We run music and coding workshops in schools, and we build our own demonstration instruments. We need a small tabletop robot that plays a five-note kalimba from a laptop, so that pupils can write a tune and then watch and hear it played on real tines. The plucking must be in plain view.

The tunes use five fixed notes. Some of them have two notes sounding together. The robot shares a school desk with a laptop, travels in a bag with other kit, and runs from the plug-in adapters we already carry. A workshop leader has to be able to stop it without reaching for the laptop. Repairs are done in our own workshop between sessions, and a failed drive must not cost us an evening of retuning.

This is a cheap product. We build one a year, so we won't pay for tooling.

| Need | Target or limit |
|---|---|
| Notes | D4, E4, F4, A4 and D5, each tunable by hand to within 10 cents |
| Repeat of the same note | 1 s or less |
| Two notes together | any two of the five, within 50 ms |
| Supply (given) | 5 V, 3 A adapter, 5.5 x 2.5 mm barrel plug |
| Control | laptop, over USB |
| Size, leads included, outside plugs excluded | 250 x 250 mm on the desk, 170 mm high |
| Mass, without adapter | 1 kg |
| Place of use | dry classrooms, 10 to 30 °C |
| Stop | one hand switch on the robot halts every drive |
| Repair | any one drive changed without retuning |
| Volume | 1 a year |

**Design reasoning**

**One plucker for each note**

A single plectrum on a carriage would need the fewest motors, but it can't sound two notes within 50 ms. So each tine gets its own drive. A swinging pick has to get back past its tine after each note. A star wheel just keeps turning: a tooth bends the tine, slips off, and the next tooth comes up. With eight teeth a note is 45° of turn.

The wheels are 24 mm over the teeth. A turn of 45° at 90°/s takes 0.5 s. The wheel slows to 24°/s for the 8° in which it bends its tine most, which brings a note to 0.75 s.

**Why there are two kinds of motor**

The tines are strips 4.2 x 0.91 mm, so I = 4.2·0.91³/12 = 0.264 mm⁴. D4 has about 47 mm free beyond its support, which gives 3EI/L³ = 3·193,000·0.264/47³ = 1.5 N/mm. Its tooth pushes it down by about 1.2 mm, so the force is near 1.8 N. At a 12 mm tooth radius that is at most 22 N mm.

A 28 mm geared stepper gives 34 N mm at 5 V. Its driver is a DMOS array that leaves the windings 4.7 V, so 32 N mm remains. That suits D4, E4 and F4 at the drawn overlap, before tooth friction.

D5 and A4 are shorter and stiffer. I estimate up to 3.6 N at D5, to be tested, and 3.6·12 = 43 N mm would stall the stepper. Hobby servos rated at 120 N mm, with 350 at stall, drive these two. At stall a tooth would press 0.35/0.012 = 29 N on a finger, and a leader who is present can't prevent that. So both servos are of a type with a torque limit. It is set to 100 N mm, which leaves 0.1/0.012 = 8 N against the 3.6 N estimated for the stiffest tine. Five servos at 1 A each would need 5 A from a 3 A adapter. Two servos and three steppers of 0.2 A need 2.6 A.

**Finding room round tines 9 mm apart**

If all five tines pointed one way, their tips would lie within about 20 mm of each other lengthwise, because the pitches fix the lengths. The wheels are 24 mm across and the stepper cans 28 mm. So three tines point rearward and two forward, and the motors stand round them with level shafts. The outer rear tines are cranked up to the servos' shafts, and F4 is bent up to its wheel.

The near servo's shaft lies 49° off square to its tine. Its tip is cut parallel to the shaft, over 2 mm of the width, so that the tooth bears on a line and not on a corner.

The kalimba body tapers from 79 to 62 mm. With straight sides, its rounded rear corner would all but touch the near servo's case, which then couldn't be slid up to its tine.

**Holding tines so that their tips stay put**

The teeth overlap the tips by only 0.3 to 0.6 mm, each within 0.1, so tip height matters. If the bar's screws clamped the tines alone, tightening them would move the tips. Instead each tine lies in a shallow V over two 3 mm rods, and an 8 mm steel bar springs it down until it meets a steel stop strip. The screws are then driven tight, and height no longer depends on them.

The V is formed 2.5° flatter than it sits, or 3.5° for the servos' tines. Over the 20 mm between rods that gives 48EI/L³·10·tan 1.75° = 93 N on a servo's tine, so 47 N at each rod. Lifting D5 by 3.6 N at 28 mm beyond its rod takes off about 3.6·(1 + 1.5·28/10) = 19 N, so the tine stays on its rod.

The V also keys a tine against sliding. Tuning is by file: on the back near the tip to sharpen, near the rod to flatten.

**Letting go cleanly**

D4 and E4 lie below their wheels' centres and are pressed down. The other three lie near or above centre. A rising tine draws back as it is lifted and would jam if pressed, so these are lifted. D5 and A4 have the upper edge of the tip eased at 45°. F4 is met almost level, at the tooth's full lever, so its overlap is only 0.3 mm. Its end is ground back at 60° so that it still drops from its full lift.

**Setting motors without brackets**

Each motor is slid up to its tuned tine and fixed with hot-melt. A stepper's lower ear is bent forward as a foot, and its 4.2 mm hole round a 2.5 mm screw leaves about 0.8 mm each way. The servos slide across MDF seats. Slotted brackets with adjusting screws would hold better in heat, but they add five made assemblies to a cheap one-off. Once any screw is out, warming the glue frees a motor or a worn wheel.

**A box that holds the boards and the leads**

Boards beside the instrument would fit the desk space, but pupils' hands would be next to them. They go into a 200 x 150 x 80 mm box below, with its left end open for the leads. The driver boards stick out there by 11.5 mm, where hands can still reach them. Before release they must get a guard, since that end of the box is open.

The box is 4 mm plywood. In 9 mm it would weigh about 330 g more and take the robot past 1 kg. Floor and walls are glued at their fingers. The lid rests in them and lifts off with the whole instrument. A 4 mm MDF plate on the lid, turned 23° to the box, has openings that place the riser and the servo seats. Two dowels line up lid, plate and kalimba.

**Making one**

At one a year nothing may need tooling. Panels, plate and wheels are laser-cut. Tines are laser-cut from 301 spring strip and bent at an inside radius of 4 mm. The maple body is routed from above in one set-up, and its dowel holes are drilled from below. Rods and bar are sawn from bright steel. Motors, switch, sockets and plugs are bought.

**Knowing where the wheels are**

Home switches on the steppers would add three parts and their wiring. After power-up each stepper backs two teeth, stalls against its tine and counts forward. The servos report their angles, and only turn forward, because a tooth running backward wedges. Every wheel parks 23° before its slip point, so that two notes started together end together.

The laptop's USB lead reaches the controller through the back wall. A toggle switch there cuts the motor rail. Each motor lead is tied under the lid before it drops to its plug.

**Assembly and service**

Boards go on the bare floor first, then the walls. On the lid, the tines are clamped and tuned before any motor is set. The leads are plugged in with the lid tipped up. A motor comes away without loosening the bar.

**Check against the brief**

- Pitch: to be tested. The tines are cut near their notes and filed in.
- Repeat: met, 0.75 s of the 1 s allowed.
- Two notes within 50 ms: to be tested. Gear play decides it.
- Supply: met, 2.6 A of 3 A.
- USB control: met by the hardware. Its software is to be tested.
- Plucking in view: met, tines and wheels stand uncovered on top of the box.
- Size: met, about 220 x 203 x 148 mm with leads, against 250 x 250 x 170 mm.
- Mass: 780 g as a sum of parts, to be weighed.
- Classroom use: not shown. The glue's warmth beside working motors has to be measured in a 30 °C room.
- Travel in a bag: open. The lid isn't held down and the tines are bare; a strap and a cover aren't in the model yet. A hot car could soften the glue. If you may leave the robot in one, the glue must be a grade that melts higher.
- Stop: met, as the one switch cuts the supply of all five motors.
- Repair: met by the layout, since tuning sits in the clamped tines and not in the motors.
- Volume: met, with no tooling.
- Cost: not costed.

Weak spots, which I accept but for one:
- F4 will sound softer than the others, because it is lifted least.
- A rough tooth at the largest overlap could bring the D4 or E4 stepper to its limit. This one I don't accept yet: the torque has to be measured there, and the overlap reduced if it nears 32 N mm.
- MDF teeth wear.
- The plate overhangs the box, and only about 70 % of the far servo's seat and three quarters of the rear stepper's riser have the box beneath them.

design.py (build123d, millimetres) builds the pieces and their assembly, and ends with product, the parts list, where each made piece names the folder of its shop programs. Its other words: bodies: what moves as one, the first standing still; joins: how the copies of a body hold; joints: a tree, each at 0 in the pose drawn; holds_by: the pair that keeps a setting, or hand, or load; plucks: bent aside at the tip; cables: drawn only; order: each copy with the way it comes from, and how far; show: about six seconds of the product at work; in_place: wound, tied or threaded where it sits; yearly: how many are made in a year; spec: the ratings, loads, sizes and flows of such a product; drives: what moves each axis; tools: tool points with their payload. Part 1 of 2:

FILE: design.py
"""A five-note kalimba, plucked by star wheels on three geared steppers and two servos."""
import math
from collections import namedtuple

from build123d import *


# Box: finger-jointed plywood, open at its left end. The lid carries the instrument; it lies in the walls' fingers without glue, and lifts off
BOX_L, BOX_W, BOX_H = 200, 150, 80
PLY = 4
FINGER = 20
FINGER_PLAY = 0.1  # every notch is cut so much wider, which leaves a finger 0.2 of play for the glue
LONG_TABS = [k * 2 * FINGER for k in range(-2, 3)]  # fingers of lid and floor in the long walls
SHORT_TABS = [k * 2 * FINGER for k in range(-1, 2)]  # fingers of lid and floor in the end wall
UPRIGHT_TABS = [-FINGER, FINGER]  # fingers of the end wall in the long walls

# Plate, askew on the lid. On it X runs across, Y rearward from the middle of its front edge, Z up from the table
PLATE_W, PLATE_L, PLATE_T = 112, 164, 4
PLATE_AT, PLATE_TURN = (12.5, -69), 23
PLATE_TOP = BOX_H + PLATE_T
RISER_L, RISER_W, RISER_H = 32, 30, 22
RISER_AT = (-1, PLATE_L - RISER_W / 2)
SEAT_W, SEAT_L, SEAT_H = 18, 14, 11  # a servo stands on its seat, and slides across it with its lug against the seat's front
WINDOW_PLAY = 0.2  # riser and seats stand on the lid, in openings of the plate that place them
DOWEL_D, DOWEL_L, DOWEL_END, DOWEL_FLUTES, DOWEL_FLUTE = 6, 20, 1, 12, 0.4  # two dowels place plate and kalimba on the lid
DOWEL_Y, DOWEL_HOLE, DOWEL_DEEP = (20, 80), 6.1, 13

# Kalimba
BODY_L, BODY_FRONT, BODY_REAR, BODY_H = 96, 79, 62, 20
BODY_CORNER, BODY_EDGE = 5, 1.5
BODY_TOP = PLATE_TOP + BODY_H
BAR_Y, BAR_D, BAR_L, BAR_END = 77.5, 8, 55, 1
BAR_SCREWS = 45  # between the two screws
BAR_HOLE, BAR_SEAT_D, BAR_SEAT = 3.2, 7, 2  # clearance hole; spot face and its depth
ROD_D, ROD_L, ROD_END, ROD_SPAN = 3, 48, 0.6, 20
GROOVE_D = 3.175  # round seat of a rod
BAR_SCREW_D, BAR_SCREW_L, BAR_PILOT_D, BAR_PILOT = 2.9, 22, 2.1, 15  # ST2.9
STRIP_W = 5.5  # stop strip under the bar, cut from the tines' stock

# Tines: each lies in a shallow V over both rods. The bar springs it down until it meets the stop strip, and then pinches it there,
# so the tips stand at one height however tight the screws are. The V keys a tine to the bar: it is not slid, but tuned with a file,
# on its back near the tip to sharpen it and near the rod to flatten it, which leaves the tip where the wheel finds it
TINE_W, TINE_T, TINE_CORNER, TINE_PITCH = 4.2, 0.91, 0.6, 9
TINE_BEND = BAR_D / 2  # inside radius; spring strip bears no tighter crank
TINE_RISE = 9
TINE_PRELOAD = {"D5": 3.5, "D4": 2.5, "A4": 3.5, "F4": 2.5, "E4": 2.5}  # the V is formed so much flatter than it sits, most where a servo lifts a stiff tine
TIP_L = 4  # the blunt end is cut parallel to the wheel's shaft, so that a tooth bears on it along a line
TIP_FACET = {"D5": 2}  # this tine meets its wheel askew, and only so much of its width is cut that way
TIP_LAND, TIP_EASE = 0.4, 45  # a tine that is lifted has its upper edge eased, to fall past the tooth; all edges are tumbled round
TIP_RELIEF = {"F4": 60}  # this tine is lifted least, so its whole end is ground back behind its line of fall, and it drops from its full lift
BAR_Z = BODY_TOP + 2 * TINE_T + BAR_D / 2
VEE_Z = BAR_Z - (BAR_D + TINE_T) / 2 / math.cos(math.radians(TINE_RISE))
ROD_Z = VEE_Z + ROD_SPAN / 2 * math.tan(math.radians(TINE_RISE)) - (ROD_D + TINE_T) / 2 / math.cos(math.radians(TINE_RISE))
GROOVE = BODY_TOP + ROD_D / 2 - ROD_Z
# note: place under the bar, heading on the plate, tail, legs from the bar outward as (length, slope)
TINES = {
    "D5": (-2, 91, 14, [(23, TINE_RISE), (15.5, 58), (6.7, 0)]),
    "D4": (0, 90, 16, [(47, TINE_RISE), (10.4, -8)]),
    "A4": (2, 86, 15, [(27, TINE_RISE), (13, 48), (9.6, 12)]),
    "F4": (1, 269, 12, [(13, TINE_RISE), (30, 25), (10.7, 9)]),
    "E4": (-1, 262, 15.5, [(39, TINE_RISE), (15.6, 1)]),
}

# Star wheels
WHEEL_D, WHEEL_ROOT, WHEEL_T, TEETH = 24, 11.5, 4, 8
TOOTH_FLANK, TOOTH_LAND = 14, 1  # radius of the flanks; width of the blunt tip
WHEEL_PLAY = 0.1  # glue gap in the bore
DAB_D, DAB_H = 7, 0.6  # hot-melt over the end of a stepper's shaft
STEP = 360 / TEETH  # one note

# Geared stepper, type 28BYJ-48
CAN_D, CAN_L, CAN_EDGE = 28, 19, 1
SHAFT_OFFSET, SHAFT_D, SHAFT_L, SHAFT_IN, FLATS, FLATS_L = 8, 5, 10, 5.5, 3, 6
BOSS_D, BOSS_H = 9, 1.5
EAR_PITCH, EAR_W, EAR_T, EAR_HOLE = 35, 7, 0.8, 4.2
EAR_BEND = 0.4  # the lower ear is bent forward with pliers, from the can's rim on, at this inside radius
FOOT_DROP = CAN_D / 2 + EAR_BEND + EAR_T  # its sole, under the can's centre
FOOT_HOLE = EAR_BEND + (EAR_PITCH - CAN_D) / 2 - math.pi / 2 * (EAR_BEND + EAR_T / 3)  # its hole, before the face
EAR_SCREW_D, EAR_SCREW_L, EAR_HEAD_D, EAR_HEAD_H = 2.5, 12, 5, 1.7  # round-head brass wood screw, DIN 7996
EAR_PILOT_D, EAR_PILOT = 1.8, 13
CLAWS, CLAW_IN, CLAW_OUT, CLAW_ROOT, CLAW_TIP = 8, 5.5, 9, 2.2, 0.8  # openings where the stator's claws are punched from the can
JIG_HOLE, JIG_CIRCLE, JIG_ANGLE, ROTOR_PIN = 2, 19, 135, 2  # two round holes between them, and the end of the rotor's pin
STAKES = (48, 132, 228, 312)
GEAR_PINS = [(-1, 7), (-6, 0), (0, -7)]
TAB_W, TAB_OUT = 12, 15.8
COVER_W, COVER_OUT, COVER_L = 14.6, 17.3, 17.5
LIP_W, LIP_OUT, LIP_FROM, LIP_TO = 16.6, 14.5, 4, 18
PANEL_W, PANEL_L, PANEL_DEEP = 10.6, 13.5, 0.8
LEAD_BACK = 4.5  # the wires leave so far behind the face
SADDLE_W, SADDLE_FROM, SADDLE_TO, SADDLE_H = 14, 1, 8, 3  # hot-melt under the can

# Standard servo, lug holes on 48 x 10
SERVO_L, SERVO_W, SERVO_AXIS, SERVO_CORNER = 40, 20, 10, 1.2
SERVO_BACK, SERVO_FRONT, SERVO_BEVEL, SERVO_CHIN = 27.5, 8.5, 1.5, 3  # from the lugs' back face; the gear cover's lower end is bevelled
SERVO_MID = SERVO_AXIS - SERVO_L / 2
SEAMS, SEAM = (-5, -23), 0.25
LUG_OUT, LUG_W, LUG_T, LUG_HOLE, LUG_SLOT, LUG_HOLES = 6.5, 18.6, 2.5, 4.4, 2.6, (10, 48)
RIB_W, RIB_H = 1.5, 2
HUMP_W, HUMP_L, HUMP_TOP = 16, 32, 10.5
COLLAR_D, HUB_D, HUB_L, HUB_OUT = 12, 7.5, 3, 1
HUB_TOP = 12.5
SPLINE_D, SPLINE_L, SPLINE_TEETH, SPLINE_CUT = 5.9, 3.8, 25, 0.25  # 25-tooth servo spline
HORN_SCREW_D, HORN_SCREW_L, HORN_HEAD_D, HORN_HEAD_H, HORN_KEY = 3, 5, 6.8, 1.2, 2  # wafer head
GROMMET_W, GROMMET_T, GROMMET_H, GROMMET_Z = 7, 4.5, 4, -23.5
CASE_SCREWS, CASE_SCREW_D, CASE_HEAD_D, CASE_HEAD_H, CASE_RECESS = (15.4, 35.4), 2, 3.8, 1.5, 5
BED_FOOT, BED_TOP, BED_H, BED_Z = (24, 20), (22, 19), 9, -6.5  # hot-melt round seat, lower lug and case
SERVO_Z = BOX_H + SEAT_H + SERVO_L - SERVO_AXIS

# Motors on the plate. Each is slid up to its tuned tine with its wheel on, and then fixed with hot-melt; it has 0.8 of room each way,
# a stepper round its ear screw and a servo on its seat. Warmed, the hot-melt lets a motor be set again, or a worn wheel be drawn off.
PARK = 23  # a wheel waits so many degrees before its tine slips off: clear of the ringing tine, and in time with the other four
# heading: of the shaft; side: on which the tine lies; tooth, slip: a tooth's angle above level as it stands, and as the tine slips off;
# stroke: 1 lifts the tine, -1 presses it down; overlap: of teeth and tip, within 0.1
Motor = namedtuple("Motor", "z heading side tooth slip stroke overlap tine")
AXES = {
    "near servo": Motor(SERVO_Z, 50, -1, -15, 9, 1, 0.35, "D5"),  # the stiffest tine, met askew, is plucked lightly
    "rear stepper": Motor(BOX_H + RISER_H + FOOT_DROP, -6, -1, 0, -36, -1, 0.6, "D4"),
    "far servo": Motor(SERVO_Z, 186, 1, 13, 7, 1, 0.55, "A4"),
    "far stepper": Motor(BODY_TOP + FOOT_DROP, 193, -1, 22, 15, 1, 0.3, "F4"),  # its tine is met nearly level, at the tooth's full lever, so it is set shallow
    "near stepper": Motor(BODY_TOP + FOOT_DROP, -13, 1, 19, -44, -1, 0.6, "E4"),
}
PLUCKED_BY = {motor.tine: motor for motor in AXES.values()}
LIFTED = [motor.tine for motor in AXES.values() if motor.stroke > 0]
STEPPERS, SERVOS = ["rear stepper", "far stepper", "near stepper"], ["near servo", "far servo"]

# Boards on the floor of the box
PCB_T, PCB_CORNER, PCB_HOLE = 1.6, 2, 3.2
HEXAGON_STANDOFF_M = 3  # thread, major diameter
HEXAGON_STANDOFF_L = 10  # length
HEXAGON_STANDOFF_AF = 5.5  # width across flats
HEXAGON_STANDOFF_DEPTH = 5.0  # thread depth from each end; half of L where it runs right through
M3 = HEXAGON_STANDOFF_M
FLOOR_HOLE, FLOOR_SINK, FLOOR_SCREW_L, BOARD_SCREW_L = 3.4, 6.9, 8, 6
PCB_Z = PLY + HEXAGON_STANDOFF_L
DRIVER_SIZE = (48, 34)
DRIVER_AT = [(-87.5, -17 + 35 * k) for k in (-1, 0, 1)]
DRIVER_HOLES = [(x, y) for x in (-2, 20) for y in (-13, 13)]
CONTROLLER_SIZE, CONTROLLER_AT = (76, 66), (20, 36)
CONTROLLER_HOLES = [(x, y) for x in (-34, 34) for y in (-29, 29)]
NANO_X = 16  # the Arduino Nano's USB socket faces the back wall

# Connectors: JST XH at 2.5 pitch, servo headers at 2.54
XH_PITCH, XH_DRILL, XH_ENDS, XH_FRONT, XH_BACK, XH_H, XH_WALL, XH_FLOOR, XH_PLUG_H = 2.5, 0.95, 4.9, 3.4, 2.35, 7, 0.8, 2, 7.8
HEADER_PITCH, HEADER_DRILL, HEADER_OUT, SERVO_PLUG_H = 2.54, 1, 6, 14
PIN, PIN_TAIL, PLUG_PLAY = 0.64, 3.2, 0.05
CONTACT = PIN - 0.04  # a plug's contacts spring open on the pins
LEAD_IN = 0.3
# reference: poles, pitch, x, y, turn
DRIVER_SOCKETS = {"J1": (5, XH_PITCH, -5, 0, 90), "J2": (6, XH_PITCH, 15, 0, 90)}
CONTROLLER_SOCKETS = {
    "J1": (2, XH_PITCH, -18, 26, 0),
    "J2": (6, XH_PITCH, 19, -26, 0),
    "J3": (6, XH_PITCH, 0, -26, 0),
    "J4": (6, XH_PITCH, -19, -26, 0),
    "J5": (3, HEADER_PITCH, -32, -8, 90),
    "J6": (3, HEADER_PITCH, -32, 7, 90),
}

# Back wall: USB window, toggle switch (M6 bush) and barrel socket (5.5 x 2.5, M12 neck)
USB_WINDOW, USB_Z = (14, 14), 23
SWITCH_X, JACK_X, PANEL_Z = -15, -45, 45
PANEL_PLAY = 0.3
TOGGLE_SWITCH_D = 6  # bush thread, major diameter
TOGGLE_SWITCH_BUSH = 9  # bush length above the case
TOGGLE_SWITCH_L = 13.2  # case length, along the lever's swing
TOGGLE_SWITCH_W = 7.9  # case width
TOGGLE_SWITCH_H = 9.7  # case depth behind the panel, without terminals
TOGGLE_SWITCH_LEVER = 10.5  # lever length above the bush
TOGGLE_SWITCH_TIP = 3  # lever diameter at the tip
TOGGLE_SWITCH_REST = -12.5
TOGGLE_SWITCH_TX = [-4.7, 0]  # terminals along x
TOGGLE_SWITCH_TY = [0]  # terminals along y, one row a pole
TOGGLE_SWITCH_TERM_W = 2  # terminal width
TOGGLE_SWITCH_TERM_T = 0.8  # terminal thickness
TOGGLE_SWITCH_TERM_L = 4.2  # terminal length
TOGGLE_SWITCH_NUT = 8  # nut across flats
TOGGLE_SWITCH_NUT_H = 2  # nut height
DC_PANEL_SOCKET_PIN = 2.45  # centre pin
DC_PANEL_SOCKET_MOUTH = 6.3  # opening for the plug
DC_PANEL_SOCKET_FLANGE = 13.8  # flange diameter
DC_PANEL_SOCKET_FLANGE_H = 2  # flange height
DC_PANEL_SOCKET_NECK = 12  # major diameter of the neck's thread
DC_PANEL_SOCKET_FLATS = 11  # across the neck's two flats
DC_PANEL_SOCKET_LEN = 14  # neck length behind the panel's front
DC_PANEL_SOCKET_DEEP = 10  # depth that the plug enters
DC_PANEL_SOCKET_PANEL = 2
DC_PANEL_SOCKET_NUT = 14  # nut, across flats
DC_PANEL_SOCKET_NUT_H = 4.3  # nut height
DC_PANEL_SOCKET_TAGS = [[0, 0], [0, -4], [0, 4]]  # solder tags, as [x, y]: centre pin, sleeve, switch
DC_PANEL_SOCKET_TAG = [2.2, 0.4, 4.5]  # tag: width, thickness, length

WIRE_D, SERVO_WIRE_D, POWER_WIRE_D = 1.1, 1.3, 1.6
BAND_BORE, BAND_D, BAND_L = 3.2, 3.8, 5

# Strain relief: each motor's lead is tied to a stick-on mount under the lid, at the open end
TIE_X, TIE_Z, TIE_BASE, TIE_W, TIE_T = -86, 70.5, 12.5, 2.5, 1
TIE_Y = {"far stepper": -20, "near servo": -6, "near stepper": 8, "rear stepper": 32, "far servo": 50}
STEPPER_BUNDLE, SERVO_BUNDLE = 3.1, 4.2

ON_BASE = (Align.CENTER, Align.CENTER, Align.MIN)
FROM_TOP = (Align.CENTER, Align.CENTER, Align.MAX)
DECK = Location((*PLATE_AT, 0), (0, 0, PLATE_TURN))


def tine_corners(note):
    """The middle line of a tine, from its tail through the V to its tip."""
    tail, legs = TINES[note][2:]
    corners = [Vector(tail, 0).rotate(Axis.Z, 180 - TINE_RISE), Vector(0, 0)]
    for length, slope in legs:
        corners.append(corners[-1] + Vector(length, 0).rotate(Axis.Z, slope))
    return [Vector(c.X, 0, c.Y) for c in corners]


def tine_frame(note):
    """On the plate: the corner of a tine's V, with x along the tine."""
    place, heading = TINES[note][:2]
    return Location((place * TINE_PITCH, BAR_Y, VEE_Z), (0, 0, heading))


def tip_frame(note):
    """In a tine: the end of its middle line, with x along the last leg."""
    return Location(tine_corners(note)[-1], (0, -TINES[note][3][-1][1], 0))


def tip_edge(note):
    """The two ends of the edge that the teeth meet, in the tip's frame: the one that is set back, then the foremost."""
    skew = (PLUCKED_BY[note].heading - TINES[note][1]) % 180 - 90
    side, across = math.copysign(1, skew), TIP_FACET.get(note, TINE_W)
    return Vector(-across * math.tan(math.radians(abs(skew))), side * TINE_W / 2), Vector(0, side * (TINE_W / 2 - across))


def tip_bevel(note):
    """Of a tine that is lifted: how much of its end face stays square."""
    return (0, TIP_RELIEF[note]) if note in TIP_RELIEF else (TIP_LAND, TIP_EASE)


def wheel_offset(axis):
    """From a stepper's face or a servo's lugs to the back of its wheel."""
    return SHAFT_L - WHEEL_T if axis in STEPPERS else HUB_TOP


def motor_frame(axis):
    """On the plate, where the teeth overlap the tine: z along the shaft, from the stepper's face or the servo's lugs. A stepper's x points to its tine; a servo's y points up."""
    motor = AXES[axis]
    back, front = tip_edge(motor.tine)
    edge = (tine_frame(motor.tine) * tip_frame(motor.tine) * Pos((back + front) / 2) * Pos(0, 0, -motor.stroke * TINE_T / 2)).position
    along = wheel_offset(axis) + min(WHEEL_T, (back - front).length) / 2
    beside = math.sqrt((WHEEL_D / 2 - motor.overlap) ** 2 - (edge.Z - motor.z) ** 2) + SHAFT_OFFSET * (axis in STEPPERS)
    shaft = Plane((-along, -motor.side * beside, 0), x_dir=(0, motor.side if axis in STEPPERS else 1, 0), z_dir=(1, 0, 0))
    return Location((edge.X, edge.Y, motor.z), (0, 0, motor.heading)) * Location(shaft)


def shaft_frame(axis):
    """The output shaft, turned to where its wheel stands."""
    return DECK * motor_frame(axis) * Pos(SHAFT_OFFSET if axis in STEPPERS else 0, 0, 0) * Rot(0, 0, AXES[axis].side * AXES[axis].tooth)


def wheel_frame(axis):
    return shaft_frame(axis) * Pos(0, 0, wheel_offset(axis))


def foot_screw(axis):
    """X and Y on the plate of the screw through a stepper's bent ear."""
    return tuple((motor_frame(axis) * Pos(0, 0, FOOT_HOLE)).position)[:2]


def seat_frame(axis):
    """On the plate: the middle of a servo's seat, with x along the shaft."""
    middle = (motor_frame(axis) * Pos(0, 0, -SEAT_L / 2)).position
    return Location((middle.X, middle.Y, 0), (0, 0, AXES[axis].heading))


def standoff_places():
    boards = [(at, DRIVER_HOLES) for at in DRIVER_AT] + [(CONTROLLER_AT, CONTROLLER_HOLES)]
    return [(x + dx, y + dy) for (x, y), holes in boards for dx, dy in holes]


def row(count, pitch):
    return [(k - (count - 1) / 2) * pitch for k in range(count)]


def gaps(tabs, length):
    """Middle and width of each notch between and beyond the fingers of an edge."""
    edges = [-length / 2 - FINGER_PLAY, *(tab + way * FINGER / 2 for tab in tabs for way in (-1, 1)), length / 2 + FINGER_PLAY]
    return [((a + b) / 2, b - a) for a, b in zip(edges[::2], edges[1::2])]


def slots(tabs):
    """Middle and width of each notch that takes a finger."""
    return [(tab, FINGER) for tab in tabs]


def panel_outline(length, width, along, across):
    with BuildSketch() as outline:
        Rectangle(length, width)
        for middle, size in along:
            with Locations((middle, -width / 2), (middle, width / 2)):
                Rectangle(size + FINGER_PLAY, 2 * PLY, mode=Mode.SUBTRACT)
        for middle, size in across:
            with Locations((-length / 2, middle), (length / 2, middle)):
                Rectangle(2 * PLY, size + FINGER_PLAY, mode=Mode.SUBTRACT)
    return outline.sketch


def make_lid():
    with BuildPart() as lid:
        extrude(panel_outline(BOX_L, BOX_W, gaps(LONG_TABS, BOX_L), gaps(SHORT_TABS, BOX_W)), amount=PLY)
        with Locations(*[DECK * Pos(0, y, PLY) for y in DOWEL_Y]):
            Hole(DOWEL_HOLE / 2)
    return lid.part


def make_floor():
    with BuildPart() as floor:
        extrude(panel_outline(BOX_L, BOX_W, gaps(LONG_TABS, BOX_L), gaps(SHORT_TABS, BOX_W)), amount=PLY)
        with Locations(*[Location((x, y, 0), (180, 0, 0)) for x, y in standoff_places()]):
            CounterSinkHole(FLOOR_HOLE / 2, FLOOR_SINK / 2, counter_sink_angle=90)  # screws of the standoffs
    return floor.part


def make_front_wall():
    with BuildPart() as wall:
        extrude(panel_outline(BOX_L, BOX_H, slots(LONG_TABS), slots(UPRIGHT_TABS)), amount=PLY)
    return wall.part


def make_back_wall():
    with BuildPart() as wall:
        extrude(panel_outline(BOX_L, BOX_H, slots(LONG_TABS), slots(UPRIGHT_TABS)), amount=PLY)
        with BuildSketch():  # openings for switch, barrel socket and USB plug
            with Locations((JACK_X, PANEL_Z - BOX_H / 2)):
                Circle((DC_PANEL_SOCKET_NECK + PANEL_PLAY) / 2)
                Rectangle(2 * DC_PANEL_SOCKET_NECK, DC_PANEL_SOCKET_FLATS + PANEL_PLAY, mode=Mode.INTERSECT)
            with Locations((SWITCH_X, PANEL_Z - BOX_H / 2)):
                Circle((TOGGLE_SWITCH_D + PANEL_PLAY) / 2)
            with Locations((CONTROLLER_AT[0] + NANO_X, USB_Z - BOX_H / 2)):
                RectangleRounded(*USB_WINDOW, PLY / 2)
        extrude(amount=PLY, mode=Mode.SUBTRACT)
    return wall.part


def make_end_wall():
    with BuildPart() as wall:
        extrude(panel_outline(BOX_W, BOX_H, slots(SHORT_TABS), gaps(UPRIGHT_TABS, BOX_H)), amount=PLY)
    return wall.part


def make_plate():
    with BuildPart() as plate:
        with BuildSketch():
            Rectangle(PLATE_W, PLATE_L, align=(Align.CENTER, Align.MIN))
            with Locations(RISER_AT):  # openings for riser, seats and dowels
                Rectangle(RISER_L + WINDOW_PLAY, RISER_W + WINDOW_PLAY, mode=Mode.SUBTRACT)
            with Locations(*[seat_frame(axis) for axis in SERVOS]):
                Rectangle(SEAT_L + WINDOW_PLAY, SEAT_W + WINDOW_PLAY, mode=Mode.SUBTRACT)
            with Locations(*[(0, y) for y in DOWEL_Y]):
                Circle(DOWEL_HOLE / 2, mode=Mode.SUBTRACT)
        extrude(amount=PLATE_T)
    return plate.part


def make_servo_seat():
    with BuildPart() as seat:
        Box(SEAT_L, SEAT_W, SEAT_H, align=ON_BASE)
    return seat.part


def make_dowel():
    with BuildPart() as dowel:
        Cylinder(DOWEL_D / 2, DOWEL_L, align=ON_BASE)
        chamfer(dowel.edges().filter_by(GeomType.CIRCLE), DOWEL_END)
        with PolarLocations(DOWEL_D / 2, DOWEL_FLUTES, 180 / DOWEL_FLUTES):
            Cylinder(DOWEL_FLUTE, DOWEL_L, align=ON_BASE, mode=Mode.SUBTRACT)
    return dowel.part


def riser_pilot():
    x, y = foot_screw("rear stepper")
    return x - RISER_AT[0], y - RISER_AT[1], RISER_H


def make_riser():
    with BuildPart() as riser:
        Box(RISER_L, RISER_W, RISER_H, align=ON_BASE)
        with Locations(riser_pilot()):
            Hole(EAR_PILOT_D / 2, EAR_PILOT)
    return riser.part


def body_outline():
    with BuildSketch() as outline:
        Polygon((-BODY_FRONT / 2, 0), (BODY_FRONT / 2, 0), (BODY_REAR / 2, BODY_L), (-BODY_REAR / 2, BODY_L), align=None)
        fillet(outline.vertices(), BODY_CORNER)
    return outline.sketch


def make_kalimba_body():
    with BuildPart() as body:
        extrude(body_outline(), amount=BODY_H)
        fillet(body.edges().group_by(Axis.Z)[-1], BODY_EDGE)
        with BuildSketch(mode=Mode.PRIVATE) as seat:
            SlotCenterToCenter(ROD_L, GROOVE_D)
            split(bisect_by=Plane.XZ)
        groove = revolve(seat.sketch, Axis.X, mode=Mode.PRIVATE)
        with Locations(*[(0, BAR_Y + y, BODY_H - GROOVE + GROOVE_D / 2) for y in row(2, ROD_SPAN)]):
            add(groove, mode=Mode.SUBTRACT)
        with Locations(*[(x, BAR_Y, BODY_H) for x in row(2, BAR_SCREWS)]):
            Hole(BAR_PILOT_D / 2, BAR_PILOT)
        with Locations(*[(*foot_screw(axis), BODY_H) for axis in ("far stepper", "near stepper")]):
            Hole(EAR_PILOT_D / 2, EAR_PILOT)
        with Locations(*[Location((0, y, 0), (180, 0, 0)) for y in DOWEL_Y]):
            Hole(DOWEL_HOLE / 2, DOWEL_DEEP)
    return body.part


def make_bridge_rod():
    with BuildPart() as rod:
        Cylinder(ROD_D / 2, ROD_L, rotation=(0, 90, 0))
        fillet(rod.edges().filter_by(GeomType.CIRCLE), ROD_END)
    return rod.part


def make_pressure_bar():
    with BuildPart() as bar:
        Cylinder(BAR_D / 2, BAR_L, rotation=(0, 90, 0))
        fillet(bar.edges().filter_by(GeomType.CIRCLE), BAR_END)
        with Locations(*[(x, 0, BAR_D / 2) for x in row(2, BAR_SCREWS)]):
            CounterBoreHole(BAR_HOLE / 2, BAR_SEAT_D / 2, BAR_SEAT)
    return bar.part


def make_stop_strip():
    with BuildPart() as strip:
        with BuildSketch():
            SlotCenterToCenter(BAR_SCREWS, STRIP_W)
            with GridLocations(BAR_SCREWS, 0, 2, 1):
                Circle(BAR_HOLE / 2, mode=Mode.SUBTRACT)
        extrude(amount=TINE_T)
    return strip.part


def tip_outline(note, length):
    """The last stretch of a tine's strip, in the tip's frame."""
    back, front = tip_edge(note)
    corners = [(-length, back.Y), (back.X, back.Y), (front.X, front.Y), *[(0, -back.Y)] * (note in TIP_FACET), (-length, -back.Y)]
    with BuildSketch() as outline:
        Polygon(*(corners[::-1] if back.Y > 0 else corners), align=None)
        fillet(outline.vertices().filter_by(lambda corner: corner.X > TINE_CORNER - length), TINE_CORNER)
    return outline.sketch


def make_tine(note):
    corners, tip, (back, front) = tine_corners(note), tip_frame(note), tip_edge(note)
    with BuildPart() as tine:
        with BuildLine() as middle:
            FilletPolyline(*corners[:-1], (tip * Pos(-TIP_L, 0, 0)).position, radius=TINE_BEND + TINE_T / 2)
        with BuildSketch(Plane(corners[0], x_dir=(0, 1, 0), z_dir=corners[1] - corners[0])):
            Rectangle(TINE_W, TINE_T)
        sweep(path=middle.line)
        fillet(tine.edges().filter_by(lambda edge: abs(edge.length - TINE_T) < 1e-3).group_by(Axis.X)[0], TINE_CORNER)
        extrude(tip * Pos(0, 0, -TINE_T / 2) * tip_outline(note, TIP_L), amount=TINE_T)
        if note in LIFTED:
            land, ease = tip_bevel(note)
            edge = Plane((back + front) / 2 + Vector(0, 0, land - TINE_T / 2), x_dir=(back - front).cross(Vector(0, 0, back.Y)), z_dir=(0, 0, 1))
            with Locations(tip * Location(edge) * Rot(0, ease, 0)):
                Box(TINE_W, 2 * TINE_W, TINE_W, align=ON_BASE, mode=Mode.SUBTRACT)
    return tine.part


def star_outline():
    root = Vector(WHEEL_ROOT / 2, 0).rotate(Axis.Z, STEP / 2)
    corner = Vector(WHEEL_D / 2, TOOTH_LAND / 2)
    with BuildSketch() as tooth:
        with BuildLine():
            Line((0, 0), root)
            RadiusArc(root, corner, TOOTH_FLANK)
            mirror(about=Plane.XZ)
            Line(corner, (corner.X, -corner.Y))
        make_face()
    with BuildSketch() as star:
        with PolarLocations(0, TEETH):
            add(tooth.sketch)
    return star.sketch


def make_stepper_wheel():
    with BuildPart() as wheel:
        extrude(star_outline(), amount=WHEEL_T)
        with BuildSketch():  # 28BYJ-48 shaft, 5 with two flats
            Circle((SHAFT_D + WHEEL_PLAY) / 2)
            Rectangle(2 * SHAFT_D, FLATS + WHEEL_PLAY, mode=Mode.INTERSECT)
        extrude(amount=WHEEL_T, mode=Mode.SUBTRACT)
    return wheel.part


def make_servo_wheel():
    with BuildPart() as wheel:
        extrude(star_outline(), amount=WHEEL_T)
        Hole((SPLINE_D + WHEEL_PLAY) / 2)  # 25-tooth servo spline; the glue keys into its grooves
    return wheel.part


def make_wheel_bond():
    with BuildPart() as dab:
        Cone(DAB_D / 2, DAB_D / 2 - 2 * DAB_H, DAB_H, align=ON_BASE)
        fillet(dab.edges().group_by(Axis.Z)[-1], 3 * DAB_H)
    return dab.part


def make_stepper_can(up):
    """up: 1 if the straight ear stands along +y, -1 if along -y."""
    with BuildPart() as can:
        Cylinder(CAN_D / 2, CAN_L, align=FROM_TOP)
        fillet(can.edges().group_by(Axis.Z)[0], CAN_EDGE)
        with BuildSketch():  # front plate: upper ear, root of the lower one, tab over the lead cover
            with Locations((0, up * EAR_PITCH / 4)):
                SlotCenterToCenter(EAR_PITCH / 2, EAR_W, rotation=90)
            with Locations((0, up * EAR_PITCH / 2)):
                Circle(EAR_HOLE / 2, mode=Mode.SUBTRACT)
            with Locations((0, -up * CAN_D / 4)):
                Rectangle(EAR_W, CAN_D / 2)
            Rectangle(TAB_OUT, TAB_W, align=(Align.MAX, Align.CENTER))
        extrude(amount=-EAR_T)
        with BuildSketch(Plane((0, -up * CAN_D / 2, -EAR_T / 2), x_dir=(1, 0, 0), z_dir=(0, up, 0))):  # the bend of the lower ear
            Rectangle(EAR_W, EAR_T)
        revolve(axis=Axis((0, -up * CAN_D / 2, EAR_BEND), (-up, 0, 0)), revolution_arc=90)
        with BuildSketch(Plane((0, -up * FOOT_DROP, FOOT_HOLE), x_dir=(0, 0, 1), z_dir=(0, up, 0))):  # its foot
            Circle(EAR_W / 2)
            split(bisect_by=Plane.YZ)
            Rectangle(FOOT_HOLE - EAR_BEND, EAR_W, align=(Align.MAX, Align.CENTER))
            Circle(EAR_HOLE / 2, mode=Mode.SUBTRACT)
        extrude(amount=EAR_T)
        for angle in STAKES:
            with PolarLocations(CAN_D / 2 - EAR_T * 0.6, 1, angle):
                Box(EAR_T, 3 * EAR_T, EAR_T / 2, align=ON_BASE)
        with Locations((SHAFT_OFFSET, 0, 0)):
            Cylinder(BOSS_D / 2, BOSS_H, align=ON_BASE)
            Hole(SHAFT_D / 2 + PLUG_PLAY, SHAFT_IN + EAR_T)
        with Locations(*GEAR_PINS):
            Hole(EAR_T * 0.75, EAR_T / 2)
        with BuildSketch(Plane.XY.offset(-CAN_L)):
            with PolarLocations(0, CLAWS, 180 / CLAWS):
                Polygon((CLAW_IN, -CLAW_ROOT / 2), (CLAW_OUT, -CLAW_TIP / 2), (CLAW_OUT, CLAW_TIP / 2), (CLAW_IN, CLAW_ROOT / 2), align=None)
            with PolarLocations(JIG_CIRCLE / 2, 2, JIG_ANGLE):
                Circle(JIG_HOLE / 2)
        extrude(amount=4 * EAR_T, mode=Mode.SUBTRACT)
        with Locations(Location((0, 0, -CAN_L), (180, 0, 0))):
            Hole(ROTOR_PIN / 2, EAR_T / 4)
    return can.part


def make_stepper_cover():
    with BuildPart() as cover:
        Box(COVER_OUT, COVER_W, COVER_L, align=(Align.MAX, Align.CENTER, Align.MAX))
        fillet(cover.faces().sort_by(Axis.X)[0].edges(), 0.6)
        with Locations((0, 0, -LIP_FROM)):
            Box(LIP_OUT, LIP_W, LIP_TO - LIP_FROM, align=(Align.MAX, Align.CENTER, Align.MAX))
        with Locations((-COVER_OUT, 0, -COVER_L / 2)):
            Box(2 * PANEL_DEEP, PANEL_W, PANEL_L, mode=Mode.SUBTRACT)
        Cylinder(CAN_D / 2, 2 * CAN_L, mode=Mode.SUBTRACT)
        Box(2 * TAB_OUT, TAB_W, 2 * EAR_T, mode=Mode.SUBTRACT)
    return cover.part


def make_stepper_shaft():
    with BuildPart() as shaft:
        with Locations((0, 0, -SHAFT_IN)):
            Cylinder(SHAFT_D / 2, SHAFT_IN + SHAFT_L, align=ON_BASE)
        with Locations(*[(0, y, SHAFT_L) for y in row(2, FLATS + SHAFT_D)]):
            Box(SHAFT_D, SHAFT_D, FLATS_L, align=FROM_TOP, mode=Mode.SUBTRACT)
        chamfer(shaft.edges().group_by(Axis.Z)[-1], LEAD_IN)
    return shaft.part


def make_stepper_bond():
    with BuildPart() as bond:
        with Locations((0, -FOOT_DROP, -SADDLE_FROM)):
            Box(SADDLE_W, SADDLE_H, SADDLE_TO - SADDLE_FROM, align=(Align.CENTER, Align.MIN, Align.MAX))
        fillet(bond.edges().filter_by(Axis.Y), SADDLE_H)
        Cylinder(CAN_D / 2, CAN_L, align=FROM_TOP, mode=Mode.SUBTRACT)
    return bond.part


def case_screw_places():
    return [(x, SERVO_MID + y, CASE_HEAD_H - SERVO_BACK) for x in row(2, CASE_SCREWS[0]) for y in row(2, CASE_SCREWS[1])]


def make_servo_case():
    with BuildPart() as case:
        with BuildSketch(Plane.XY.offset(-SERVO_BACK)):
            with Locations((0, SERVO_MID)):
                RectangleRounded(SERVO_W, SERVO_L, SERVO_CORNER)
        extrude(amount=SERVO_BACK + SERVO_FRONT)
        chamfer(case.edges().group_by(Axis.Z)[0] + case.edges().group_by(Axis.Z)[-1], SERVO_CORNER * 0.75)
        with Locations(Location((0, SERVO_AXIS - SERVO_L, SERVO_FRONT - SERVO_CHIN), (45, 0, 0))):
            Box(2 * SERVO_W, SERVO_W, SERVO_CHIN, align=ON_BASE, mode=Mode.SUBTRACT)
        with BuildSketch(*[Plane.XY.offset(z) for z in SEAMS]):  # seams between gear cover, middle case and base
            with Locations((0, SERVO_MID)):
                Rectangle(SERVO_W + 1, SERVO_L + 1)
                RectangleRounded(SERVO_W - 2 * SEAM, SERVO_L - 2 * SEAM, SERVO_CORNER - SEAM, mode=Mode.SUBTRACT)
        extrude(amount=SEAM, mode=Mode.SUBTRACT)
        with BuildSketch():  # lugs with open holes
            with Locations((0, SERVO_MID)):
                RectangleRounded(LUG_W, SERVO_L + 2 * LUG_OUT, SERVO_CORNER)
                with GridLocations(*LUG_HOLES, 2, 2):
                    Circle(LUG_HOLE / 2, mode=Mode.SUBTRACT)
                with GridLocations(LUG_HOLES[0], SERVO_L + 2 * LUG_OUT, 2, 2):
                    Rectangle(LUG_SLOT, LUG_HOLE, mode=Mode.SUBTRACT)
        extrude(amount=LUG_T)
        with BuildSketch(Plane.YZ):  # rib on each lug
            with Locations((SERVO_MID, LUG_T)):
                Trapezoid(SERVO_L + 2 * LUG_OUT, RIB_H, math.degrees(math.atan(RIB_H / LUG_OUT)), align=(Align.CENTER, Align.MIN))
        extrude(amount=RIB_W / 2, both=True)
        with BuildSketch(Plane.XY.offset(SERVO_FRONT)):  # hump over the gears
            Circle(HUMP_W / 2)
            Rectangle(HUMP_W, HUMP_L - HUMP_W / 2, align=(Align.CENTER, Align.MAX))
        extrude(amount=HUMP_TOP - SERVO_FRONT)
        chamfer(case.edges().group_by(Axis.Z)[-1], SERVO_BEVEL / 2)
        Cylinder(COLLAR_D / 2, HUB_TOP - HUB_OUT, align=ON_BASE)
        with Locations((0, 0, HUB_TOP - HUB_OUT)):
            Hole(HUB_D / 2 + PLUG_PLAY, HUB_L - HUB_OUT + PLUG_PLAY)
        with BuildSketch(Plane.ZX.offset(SERVO_AXIS - 2 * SEAM)):  # grommet of the lead
            with Locations((GROMMET_Z, 0)):
                RectangleRounded(GROMMET_T, GROMMET_W, SERVO_CORNER)
        extrude(amount=GROMMET_H + 2 * SEAM)
        with Locations(*case_screw_places()):
            Cylinder(CASE_RECESS / 2, CASE_HEAD_H, align=FROM_TOP, mode=Mode.SUBTRACT)
            Cylinder(CASE_SCREW_D / 2, SERVO_BACK, align=ON_BASE, mode=Mode.SUBTRACT)
    return case.part


def make_case_screw():
    with BuildPart() as screw:
        Cylinder(CASE_HEAD_D / 2, CASE_HEAD_H, align=FROM_TOP)
        fillet(screw.edges().group_by(Axis.Z)[0], CASE_HEAD_H * 0.6)
        with Locations((0, 0, -CASE_HEAD_H)):
            for turn in (0, 90):
                Box(CASE_SCREW_D, CASE_SCREW_D / 4, CASE_HEAD_H, rotation=(0, 0, turn), mode=Mode.SUBTRACT)
        Cylinder(CASE_SCREW_D / 2, SERVO_BACK - 1, align=ON_BASE)
    return screw.part


def make_servo_output():
    with BuildPart() as output:
        Cylinder(HUB_D / 2, HUB_L, align=FROM_TOP)
        Cylinder(SPLINE_D / 2, SPLINE_L, align=ON_BASE)
        chamfer(output.edges().group_by(Axis.Z)[-1], LEAD_IN)
        with PolarLocations(SPLINE_D / 2, SPLINE_TEETH):
            Box(2 * SPLINE_CUT, SPLINE_CUT, SPLINE_L, align=ON_BASE, mode=Mode.SUBTRACT)
        with Locations((0, 0, WHEEL_T)):
            Hole(HORN_SCREW_D / 2, HORN_SCREW_L + 1)
    return output.part


def make_horn_screw():
    with BuildPart() as screw:
        Cylinder(HORN_HEAD_D / 2, HORN_HEAD_H, align=ON_BASE)
        fillet(screw.edges().group_by(Axis.Z)[-1], HORN_HEAD_H * 0.75)
        Cylinder(HORN_SCREW_D / 2, HORN_SCREW_L, align=FROM_TOP)
        chamfer(screw.edges().group_by(Axis.Z)[0], LEAD_IN)
        with BuildSketch(Plane.XY.offset(HORN_HEAD_H)):
            RegularPolygon(HORN_KEY / 2, 6, major_radius=False)
        extrude(amount=-1.5 * HORN_HEAD_H, mode=Mode.SUBTRACT)
    return screw.part


def make_servo_bond():
    sole = PLATE_TOP - SERVO_Z
    with BuildPart() as bond:
        for (across, along), y in ((BED_FOOT, sole), (BED_TOP, sole + BED_H)):
            with BuildSketch(Plane.ZX.offset(y)):
                with Locations((BED_Z, 0)):
                    RectangleRounded(along, across, along / 4)
        loft()
        add(make_servo_case(), mode=Mode.SUBTRACT)
        with Locations(*case_screw_places()):
            Cylinder(CASE_SCREW_D / 2, SERVO_BACK, align=ON_BASE, mode=Mode.SUBTRACT)
        with Locations((0, BOX_H - SERVO_Z, 0)):
            Box(SEAT_W, SEAT_H, SEAT_L, align=(Align.CENTER, Align.MIN, Align.MAX), mode=Mode.SUBTRACT)
    return bond.part


def pin_places(poles, pitch, x, y, turn):
    return [Vector(x, y) + Vector(along, 0).rotate(Axis.Z, turn) for along in row(poles, pitch)]


def make_board(size, holes, sockets):
    with BuildPart() as board:
        with BuildSketch():
            RectangleRounded(*size, PCB_CORNER)
            with Locations(*holes):
                Circle(PCB_HOLE / 2, mode=Mode.SUBTRACT)
            for socket in sockets.values():
                with Locations(*pin_places(*socket)):
                    Circle((XH_DRILL if socket[1] == XH_PITCH else HEADER_DRILL) / 2, mode=Mode.SUBTRACT)
        extrude(amount=PCB_T)
    return board.part


def make_driver_board():
    return make_board(DRIVER_SIZE, DRIVER_HOLES, DRIVER_SOCKETS)


def make_controller_board():
    return make_board(CONTROLLER_SIZE, CONTROLLER_HOLES, CONTROLLER_SOCKETS)


def xh_section(poles, play):
    """The room inside a JST XH socket, with the two slots that key its plug."""
    span = (poles - 1) * XH_PITCH
    with BuildSketch() as section:
        with Locations((0, (XH_BACK - XH_FRONT) / 2)):
            Rectangle(span + XH_ENDS - 2 * (XH_WALL + play), XH_FRONT + XH_BACK - 2 * (XH_WALL + play))
        with Locations(*[(x, 0) for x in row(2, span)]):
            Rectangle(XH_PITCH / 2 - 2 * play, XH_BACK, align=(Align.CENTER, Align.MIN))
    return section.sketch


def make_xh_socket(poles):
    with BuildPart() as socket:
        with Locations((0, (XH_BACK - XH_FRONT) / 2)):
            Box((poles - 1) * XH_PITCH + XH_ENDS, XH_FRONT + XH_BACK, XH_H, align=ON_BASE)
        with BuildSketch(Plane.XY.offset(XH_FLOOR)):
            add(xh_section(poles, 0))
        extrude(amount=XH_H, mode=Mode.SUBTRACT)
        with Locations(*[(x, 0, -PIN_TAIL) for x in row(poles, XH_PITCH)]):
            Box(PIN, PIN, PIN_TAIL + XH_H - 1, align=ON_BASE)
    return socket.part


def make_xh_plug(poles):
    with BuildPart() as plug:
        with BuildSketch(Plane.XY.offset(XH_FLOOR)):
            add(xh_section(poles, PLUG_PLAY))
        extrude(amount=XH_PLUG_H)
        chamfer(plug.edges().group_by(Axis.Z)[0], LEAD_IN)
        with Locations((0, (XH_BACK - XH_FRONT) / 2, XH_FLOOR + XH_PLUG_H)):  # rim for the fingers
            Box((poles - 1) * XH_PITCH + XH_ENDS, XH_FRONT + XH_BACK - 2 * XH_WALL, XH_WALL, align=FROM_TOP)
        with Locations(*[(x, 0, 0) for x in row(poles, XH_PITCH)]):
            Box(CONTACT, CONTACT, XH_H, align=ON_BASE, mode=Mode.SUBTRACT)
    return plug.part


def make_servo_header(poles):
    with BuildPart() as header:
        Box(poles * HEADER_PITCH, HEADER_PITCH, HEADER_PITCH, align=ON_BASE)
        with Locations(*[(x, 0, -PIN_TAIL) for x in row(poles, HEADER_PITCH)]):
            Box(PIN, PIN, PIN_TAIL + HEADER_PITCH + HEADER_OUT, align=ON_BASE)
    return header.part

def make_servo_plug(poles):
    with BuildPart() as plug:
        with Locations((0, 0, HEADER_PITCH)):
            Box(poles * HEADER_PITCH, HEADER_PITCH, SERVO_PLUG_H, align=ON_BASE)
        chamfer(plug.edges().filter_by(Axis.Z).group_by(Axis.Y)[0], PIN)
        with Locations(*[(x, 0, HEADER_PITCH) for x in row(poles, HEADER_PITCH)]):
            Box(CONTACT, CONTACT, HEADER_OUT + 1, align=ON_BASE, mode=Mode.SUBTRACT)
    return plug.part


def make_hexagon_standoff_standoff():
    up = (Align.CENTER, Align.CENTER, Align.MIN)
    with BuildPart() as standoff:
        Cylinder(0.59 * HEXAGON_STANDOFF_AF, HEXAGON_STANDOFF_L, align=up)
        chamfer(standoff.edges().filter_by(GeomType.CIRCLE), 0.08 * HEXAGON_STANDOFF_AF)  # turned ends, which cut the hexagon's corners
        with BuildSketch():
            RegularPolygon(HEXAGON_STANDOFF_AF / 2, 6, major_radius=False, rotation=30)
        extrude(amount=HEXAGON_STANDOFF_L, mode=Mode.INTERSECT)
        with Locations((0, 0, 0), (0, 0, HEXAGON_STANDOFF_L - HEXAGON_STANDOFF_DEPTH)):
            Cylinder(HEXAGON_STANDOFF_M / 2, HEXAGON_STANDOFF_DEPTH, align=up, mode=Mode.SUBTRACT)  # threads, at their major diameter
    return standoff.part


def make_pan_screw(d, length, head_d, head_h, point):
    """Cross-recessed pan or round head, to ISO 7045, ISO 7049 or DIN 7996."""
    with BuildPart() as screw:
        Cylinder(head_d / 2, head_h, align=ON_BASE)
        fillet(screw.edges().group_by(Axis.Z)[-1], head_h * 0.6)
        with Locations((0, 0, head_h)):
            for turn in (0, 90):
                Box(d, d / 4, head_h, rotation=(0, 0, turn), mode=Mode.SUBTRACT)
        Cylinder(d / 2, length - point, align=FROM_TOP)
        with Locations((0, 0, point - length)):
            Cone(d / 2 - min(point, 0.4 * d), d / 2, point, align=FROM_TOP)
    return screw.part


def make_bar_screw():
    return make_pan_screw(BAR_SCREW_D, BAR_SCREW_L, 5.5, 2.4, 2.3)


def make_ear_screw():
    return make_pan_screw(EAR_SCREW_D, EAR_SCREW_L, EAR_HEAD_D, EAR_HEAD_H, 2)


def make_board_screw():
    return make_pan_screw(M3, BOARD_SCREW_L, 5.6, 2.4, 0.35)


def make_floor_screw():
    """ISO 10642 M3."""
    head_d = 2.24 * M3
    with BuildPart() as screw:
        Cylinder(M3 / 2, FLOOR_SCREW_L, align=FROM_TOP)
        Cone(M3 / 2, head_d / 2, (head_d - M3) / 2, align=FROM_TOP)
        with BuildSketch():
            RegularPolygon(1, 6, major_radius=False)
        extrude(amount=-1.3, mode=Mode.SUBTRACT)
    return screw.part


def make_toggle_switch_bush():
    pivot = TOGGLE_SWITCH_BUSH - 0.35 * TOGGLE_SWITCH_D
    with BuildPart() as bush:
        Box(TOGGLE_SWITCH_L, TOGGLE_SWITCH_W, TOGGLE_SWITCH_H / 3, align=FROM_TOP)  # steel cover, crimped round the case
        add(make_toggle_switch_case(), mode=Mode.SUBTRACT)
        with Locations((0, 0, TOGGLE_SWITCH_BUSH / 2)):
            Cylinder(TOGGLE_SWITCH_D / 2, TOGGLE_SWITCH_BUSH)
        chamfer(bush.edges().group_by(Axis.Z)[-1], 0.07 * TOGGLE_SWITCH_D)
        with Locations((TOGGLE_SWITCH_D / 2, 0, TOGGLE_SWITCH_BUSH / 2 + 0.5)):
            Box(0.15 * TOGGLE_SWITCH_D, 0.16 * TOGGLE_SWITCH_D, TOGGLE_SWITCH_BUSH, mode=Mode.SUBTRACT)  # keyway for the tabbed washer
        with Locations((0, 0, pivot - 0.4 * TOGGLE_SWITCH_D)):
            Cylinder(0.36 * TOGGLE_SWITCH_D + 0.05, TOGGLE_SWITCH_BUSH, align=(Align.CENTER, Align.CENTER, Align.MIN), mode=Mode.SUBTRACT)
    return bush.part


def make_toggle_switch_nut():
    with BuildPart() as nut:
        with BuildSketch():
            RegularPolygon(TOGGLE_SWITCH_NUT / 2, 6, major_radius=False)
            Circle(TOGGLE_SWITCH_D / 2, mode=Mode.SUBTRACT)
        extrude(amount=TOGGLE_SWITCH_NUT_H)
    return nut.part


def make_toggle_switch_case():
    with BuildPart() as case:
        with Locations((0, 0, -TOGGLE_SWITCH_H / 2 - 0.3)):
            Box(TOGGLE_SWITCH_L - 0.4, TOGGLE_SWITCH_W - 0.4, TOGGLE_SWITCH_H - 0.6)
        chamfer(case.edges().group_by(Axis.Z)[0], 0.04 * TOGGLE_SWITCH_L)
        add(make_toggle_switch_terminals(), mode=Mode.SUBTRACT)
    return case.part


def make_toggle_switch_lever():
    pivot = TOGGLE_SWITCH_BUSH - 0.35 * TOGGLE_SWITCH_D
    reach = TOGGLE_SWITCH_BUSH - pivot + TOGGLE_SWITCH_LEVER - TOGGLE_SWITCH_TIP / 2
    with BuildPart() as lever:
        with Locations(Location((0, 0, pivot), (0, TOGGLE_SWITCH_REST, 0))):
            Sphere(0.36 * TOGGLE_SWITCH_D)  # turns in the bush
            Cone(0.17 * TOGGLE_SWITCH_D, TOGGLE_SWITCH_TIP / 2, reach, align=(Align.CENTER, Align.CENTER, Align.MIN))
            with Locations((0, 0, reach)):
                Sphere(TOGGLE_SWITCH_TIP / 2)
    return lever.part


def make_toggle_switch_terminals():
    with BuildPart() as terminals:
        with Locations(*[(x, y, -TOGGLE_SWITCH_H) for x in TOGGLE_SWITCH_TX for y in TOGGLE_SWITCH_TY]):
            Box(TOGGLE_SWITCH_TERM_T, TOGGLE_SWITCH_TERM_W, 2 * TOGGLE_SWITCH_TERM_L)
            with Locations((0, 0, TOGGLE_SWITCH_TERM_L)):
                Box(TOGGLE_SWITCH_TERM_W, TOGGLE_SWITCH_TERM_W, TOGGLE_SWITCH_TERM_T)  # contact, inside the case
        with Locations(*[Location((x, y, -TOGGLE_SWITCH_H - 0.65 * TOGGLE_SWITCH_TERM_L), (0, 90, 0)) for x in TOGGLE_SWITCH_TX for y in TOGGLE_SWITCH_TY]):
            Cylinder(0.55 + 0.04 * TOGGLE_SWITCH_TERM_W, 2 * TOGGLE_SWITCH_TERM_T, mode=Mode.SUBTRACT)
    return terminals.part


def make_dc_panel_socket_body():
    with BuildPart() as body:
        Cylinder(DC_PANEL_SOCKET_NECK / 2, DC_PANEL_SOCKET_LEN, align=(Align.CENTER, Align.CENTER, Align.MAX))
        Box(DC_PANEL_SOCKET_NECK, DC_PANEL_SOCKET_FLATS, 2 * DC_PANEL_SOCKET_LEN, mode=Mode.INTERSECT)  # two flats keep it from turning
        Cylinder(DC_PANEL_SOCKET_FLANGE / 2, DC_PANEL_SOCKET_FLANGE_H, align=(Align.CENTER, Align.CENTER, Align.MIN))
        chamfer(body.edges().group_by(Axis.Z)[-1], 0.5)
        with Locations((0, 0, DC_PANEL_SOCKET_FLANGE_H)):
            Cylinder(DC_PANEL_SOCKET_MOUTH / 2, DC_PANEL_SOCKET_DEEP, align=(Align.CENTER, Align.CENTER, Align.MAX), mode=Mode.SUBTRACT)
    return body.part


def make_dc_panel_socket_metal():
    wide, thick, long = DC_PANEL_SOCKET_TAG
    with BuildPart() as metal:
        with Locations((0, 0, DC_PANEL_SOCKET_FLANGE_H - DC_PANEL_SOCKET_DEEP)):
            Cylinder(DC_PANEL_SOCKET_PIN / 2, DC_PANEL_SOCKET_DEEP - 1, align=(Align.CENTER, Align.CENTER, Align.MIN))
        fillet(metal.edges().group_by(Axis.Z)[-1], 0.3 * DC_PANEL_SOCKET_PIN)
        for x, y in DC_PANEL_SOCKET_TAGS:
            with Locations((x, y, -DC_PANEL_SOCKET_LEN - long / 2)):
                Box(wide, thick, long)
            with Locations(Location((x, y, -DC_PANEL_SOCKET_LEN - 0.65 * long), (90, 0, 0))):
                Cylinder(0.28 * wide, 2, mode=Mode.SUBTRACT)  # wire eye
    return metal.part


def make_dc_panel_socket_nut():
    with BuildPart() as nut:
        with BuildSketch(Plane.XY.offset(-DC_PANEL_SOCKET_PANEL)):
            RegularPolygon(DC_PANEL_SOCKET_NUT / 2, 6, major_radius=False, rotation=30)
            Circle(DC_PANEL_SOCKET_NECK / 2 + 0.02, mode=Mode.SUBTRACT)
        extrude(amount=-DC_PANEL_SOCKET_NUT_H)
    return nut.part


def make_cable_band():
    with BuildPart() as band:
        Cylinder(BAND_D / 2, BAND_L)
        Hole(BAND_BORE / 2)
    return band.part


def make_lead_tie(bundle):
    """A cable tie, drawn tight round a bundle along x, and its mount as one solid."""
    with BuildPart() as tie:
        with Locations((0, 0, BOX_H - PLY - TIE_Z)):
            Box(TIE_BASE, TIE_BASE, TIE_T, align=FROM_TOP)
            Box(2 * TIE_W, 2 * TIE_W, BOX_H - PLY - TIE_Z - bundle / 2 - TIE_T / 4, align=FROM_TOP)
        with BuildSketch(Plane.YZ):
            Circle(bundle / 2 + TIE_T)
            Circle(bundle / 2, mode=Mode.SUBTRACT)
        extrude(amount=TIE_W / 2, both=True)
    return tie.part


# Places that the assembly and the wiring share
MOTOR = {axis: DECK * motor_frame(axis) for axis in AXES}
DRIVERS = [Pos(x, y, PCB_Z) for x, y in DRIVER_AT]
CONTROLLER = Pos(*CONTROLLER_AT, PCB_Z)
SWITCH = Location((SWITCH_X, BOX_W / 2 - PLY, PANEL_Z), (-90, 0, 0))
JACK = Location((JACK_X, BOX_W / 2, PANEL_Z), (-90, 0, 0))
BAND_AT, BAND_WAY = Vector(-45, -40, 124), Vector(-21, 21, -14).normalized()


def at(frame, x=0, y=0, z=0):
    return (frame * Pos(x, y, z)).position


def way(frame, x=0, y=0, z=0):
    return at(frame, x, y, z) - frame.position


def socket_frame(board, socket):
    _, _, x, y, turn = socket
    return board * Location((x, y, PCB_T), (0, 0, turn))


def on_driver(reference):
    return [socket_frame(board, DRIVER_SOCKETS[reference]) for board in DRIVERS]


def on_controller(*references):
    return [socket_frame(CONTROLLER, CONTROLLER_SOCKETS[reference]) for reference in references]


def plug_ends(board, socket):
    """Where the wires enter a plug, and the way they leave it."""
    poles, pitch = socket[:2]
    top = XH_FLOOR + XH_PLUG_H if pitch == XH_PITCH else HEADER_PITCH + SERVO_PLUG_H
    return [at(socket_frame(board, socket), x, 0, top) for x in row(poles, pitch)], Vector(0, 0, 1)


def stepper_ends(axis):
    return [at(MOTOR[axis], PANEL_DEEP - COVER_OUT, y, -LEAD_BACK) for y in row(5, WIRE_D * 1.05)], way(MOTOR[axis], x=-1)


def servo_ends(axis, wires):
    return [at(MOTOR[axis], x, SERVO_AXIS + GROMMET_H, GROMMET_Z) for x in row(wires, SERVO_WIRE_D * 1.05)], way(MOTOR[axis], y=1)


def wire(d, colour, points, first, last):
    ways = [first, *(((b - a).normalized() + (c - b).normalized()).normalized() for a, b, c in zip(points, points[1:], points[2:])), last]
    return {"d": d, "finish": colour, "through": [["frame", list(p), list(w)] for p, w in zip(points, ways)]}


def loom(d, colours, start, spine, end, rolls=(0,), curl=1):
    """Wires side by side along a spine, from one row of terminals to another. rolls: its twist at the first points; curl: 0 for a ribbon, 1 or -1 for a round bundle."""
    (starts, out), (ends, back), count = start, end, len(colours)
    line = [sum(starts, Vector()) / count, *map(Vector, spine), sum(ends, Vector()) / count]
    ways = [((b - a).normalized() + (c - b).normalized()).normalized() for a, b, c in zip(line, line[1:], line[2:])]
    sides = [starts[-1] - starts[0]]
    for along in [*ways, -back]:
        sides.append((sides[-1] - along * sides[-1].dot(along)).normalized())
    goal = ends[-1] - ends[0]
    twist = (math.degrees(math.atan2(sides[-1].cross(goal).dot(-back), sides[-1].dot(goal))) - rolls[-1] + 180) % 360 - 180
    ring = 0.51 * d / math.sin(math.pi / count)
    offsets = [(ring * math.sin(a), curl * ring * math.cos(a)) for a in row(count, math.tau / count)] if curl else [(x, 0) for x in row(count, 1.05 * d)]
    paths = [[p] for p in starts]
    for k, (point, along, side) in enumerate(zip(line[1:], ways, sides[1:])):
        side = side.rotate(Axis((0, 0, 0), along), rolls[min(k, len(rolls) - 1)] + twist * (k / (len(ways) - 1)) ** 4)
        for path, (a, b) in zip(paths, offsets):
            path.append(point + side * a + along.cross(side) * b)
    return [wire(d, colour, [*path, p], out, -back) for path, p, colour in zip(paths, ends, colours)]


if __name__ == "__main__":
    can_left, can_right, cover, shaft, saddle = make_stepper_can(-1), make_stepper_can(1), make_stepper_cover(), make_stepper_shaft(), make_stepper_bond()
    servo_case, seat, output, case_screw, horn_screw, bed = make_servo_case(), make_servo_seat(), make_servo_output(), make_case_screw(), make_horn_screw(), make_servo_bond()
    stepper_wheel, servo_wheel, dab, rod, dowel = make_stepper_wheel(), make_servo_wheel(), make_wheel_bond(), make_bridge_rod(), make_dowel()
    bar_screw, ear_screw = make_bar_screw(), make_ear_screw()
    driver, standoff, floor_screw, board_screw = make_driver_board(), make_hexagon_standoff_standoff(), make_floor_screw(), make_board_screw()
    motor_socket, motor_plug, link_socket, link_plug = make_xh_socket(5), make_xh_plug(5), make_xh_socket(6), make_xh_plug(6)
    stepper_tie, servo_tie = make_lead_tie(STEPPER_BUNDLE), make_lead_tie(SERVO_BUNDLE)
    links = on_driver("J2") + on_controller("J2", "J3", "J4")
    servo_header, servo_plug = make_servo_header(3), make_servo_plug(3)
    inlet, *servo_places = on_controller("J1", "J5", "J6")
    assembly = Compound(children=[
        Location((0, 0, 0)) * make_floor(),  # Floor-1
        Location((0, PLY - BOX_W / 2, BOX_H / 2), (90, 0, 0)) * make_front_wall(),  # Front wall-1
        Location((0, BOX_W / 2, BOX_H / 2), (90, 0, 0)) * make_back_wall(),  # Back wall-1
        Location(Plane.YZ.offset(BOX_L / 2 - PLY)) * Pos(0, BOX_H / 2, 0) * make_end_wall(),  # End wall-1
        Location((0, 0, BOX_H - PLY)) * make_lid(),  # Lid-1
        DECK * Pos(0, 0, BOX_H) * make_plate(),  # Plate-1
        DECK * Pos(*RISER_AT, BOX_H) * make_riser(),  # Riser-1
        *[DECK * seat_frame(axis) * Pos(0, 0, BOX_H) * seat for axis in SERVOS],  # Servo seat
        *[DECK * Pos(0, y, BOX_H - PLY) * dowel for y in DOWEL_Y],  # Dowel
        DECK * Pos(0, 0, PLATE_TOP) * make_kalimba_body(),  # Kalimba body-1
        *[DECK * Pos(0, BAR_Y + y, ROD_Z) * rod for y in row(2, ROD_SPAN)],  # Bridge rod
        DECK * Pos(0, BAR_Y, BODY_TOP) * make_stop_strip(),  # Stop strip-1
        DECK * Pos(0, BAR_Y, BAR_Z) * make_pressure_bar(),  # Pressure bar-1
        *[DECK * Pos(x, BAR_Y, BAR_Z + BAR_D / 2 - BAR_SEAT) * bar_screw for x in row(2, BAR_SCREWS)],  # Bar screw
        DECK * tine_frame("D5") * make_tine("D5"),  # Tine D5-1
        DECK * tine_frame("D4") * make_tine("D4"),  # Tine D4-1
        DECK * tine_frame("A4") * make_tine("A4"),  # Tine A4-1
        DECK * tine_frame("F4") * make_tine("F4"),  # Tine F4-1
        DECK * tine_frame("E4") * make_tine("E4"),  # Tine E4-1
        *[MOTOR[axis] * can_left for axis in STEPPERS[:2]],  # Stepper can left
        MOTOR["near stepper"] * can_right,  # Stepper can right-1
        *[MOTOR[axis] * cover for axis in STEPPERS],  # Stepper lead cover
        *[shaft_frame(axis) * shaft for axis in STEPPERS],  # Stepper shaft
        *[wheel_frame(axis) * stepper_wheel for axis in STEPPERS],  # Stepper wheel
        *[wheel_frame(axis) * Pos(0, 0, WHEEL_T) * dab for axis in STEPPERS],  # Wheel bond
        *[DECK * Pos(*foot_screw(axis), AXES[axis].z - FOOT_DROP + EAR_T) * ear_screw for axis in STEPPERS],  # Ear screw
        *[MOTOR[axis] * Rot(0, 0, 90 - 90 * AXES[axis].side) * saddle for axis in STEPPERS],  # Stepper bond
        *[MOTOR[axis] * servo_case for axis in SERVOS],  # Servo case
        *[wheel_frame(axis) * output for axis in SERVOS],  # Servo output
        *[MOTOR[axis] * Pos(place) * case_screw for axis in SERVOS for place in case_screw_places()],  # Servo case screw
        *[wheel_frame(axis) * servo_wheel for axis in SERVOS],  # Servo wheel
        *[wheel_frame(axis) * Pos(0, 0, WHEEL_T) * horn_screw for axis in SERVOS],  # Wheel screw
        *[MOTOR[axis] * bed for axis in SERVOS],  # Servo bond
        *[place * driver for place in DRIVERS],  # Driver board
        CONTROLLER * make_controller_board(),  # Controller board-1
        *[Pos(x, y, PLY) * standoff for x, y in standoff_places()],  # Standoff
        *[Location((x, y, FLOOR_SINK / 2 - 1.12 * M3), (180, 0, 0)) * floor_screw for x, y in standoff_places()],  # Floor screw
        *[Pos(x, y, PCB_Z + PCB_T) * board_screw for x, y in standoff_places()],  # Board screw
        *[place * motor_socket for place in on_driver("J1")],  # Motor socket
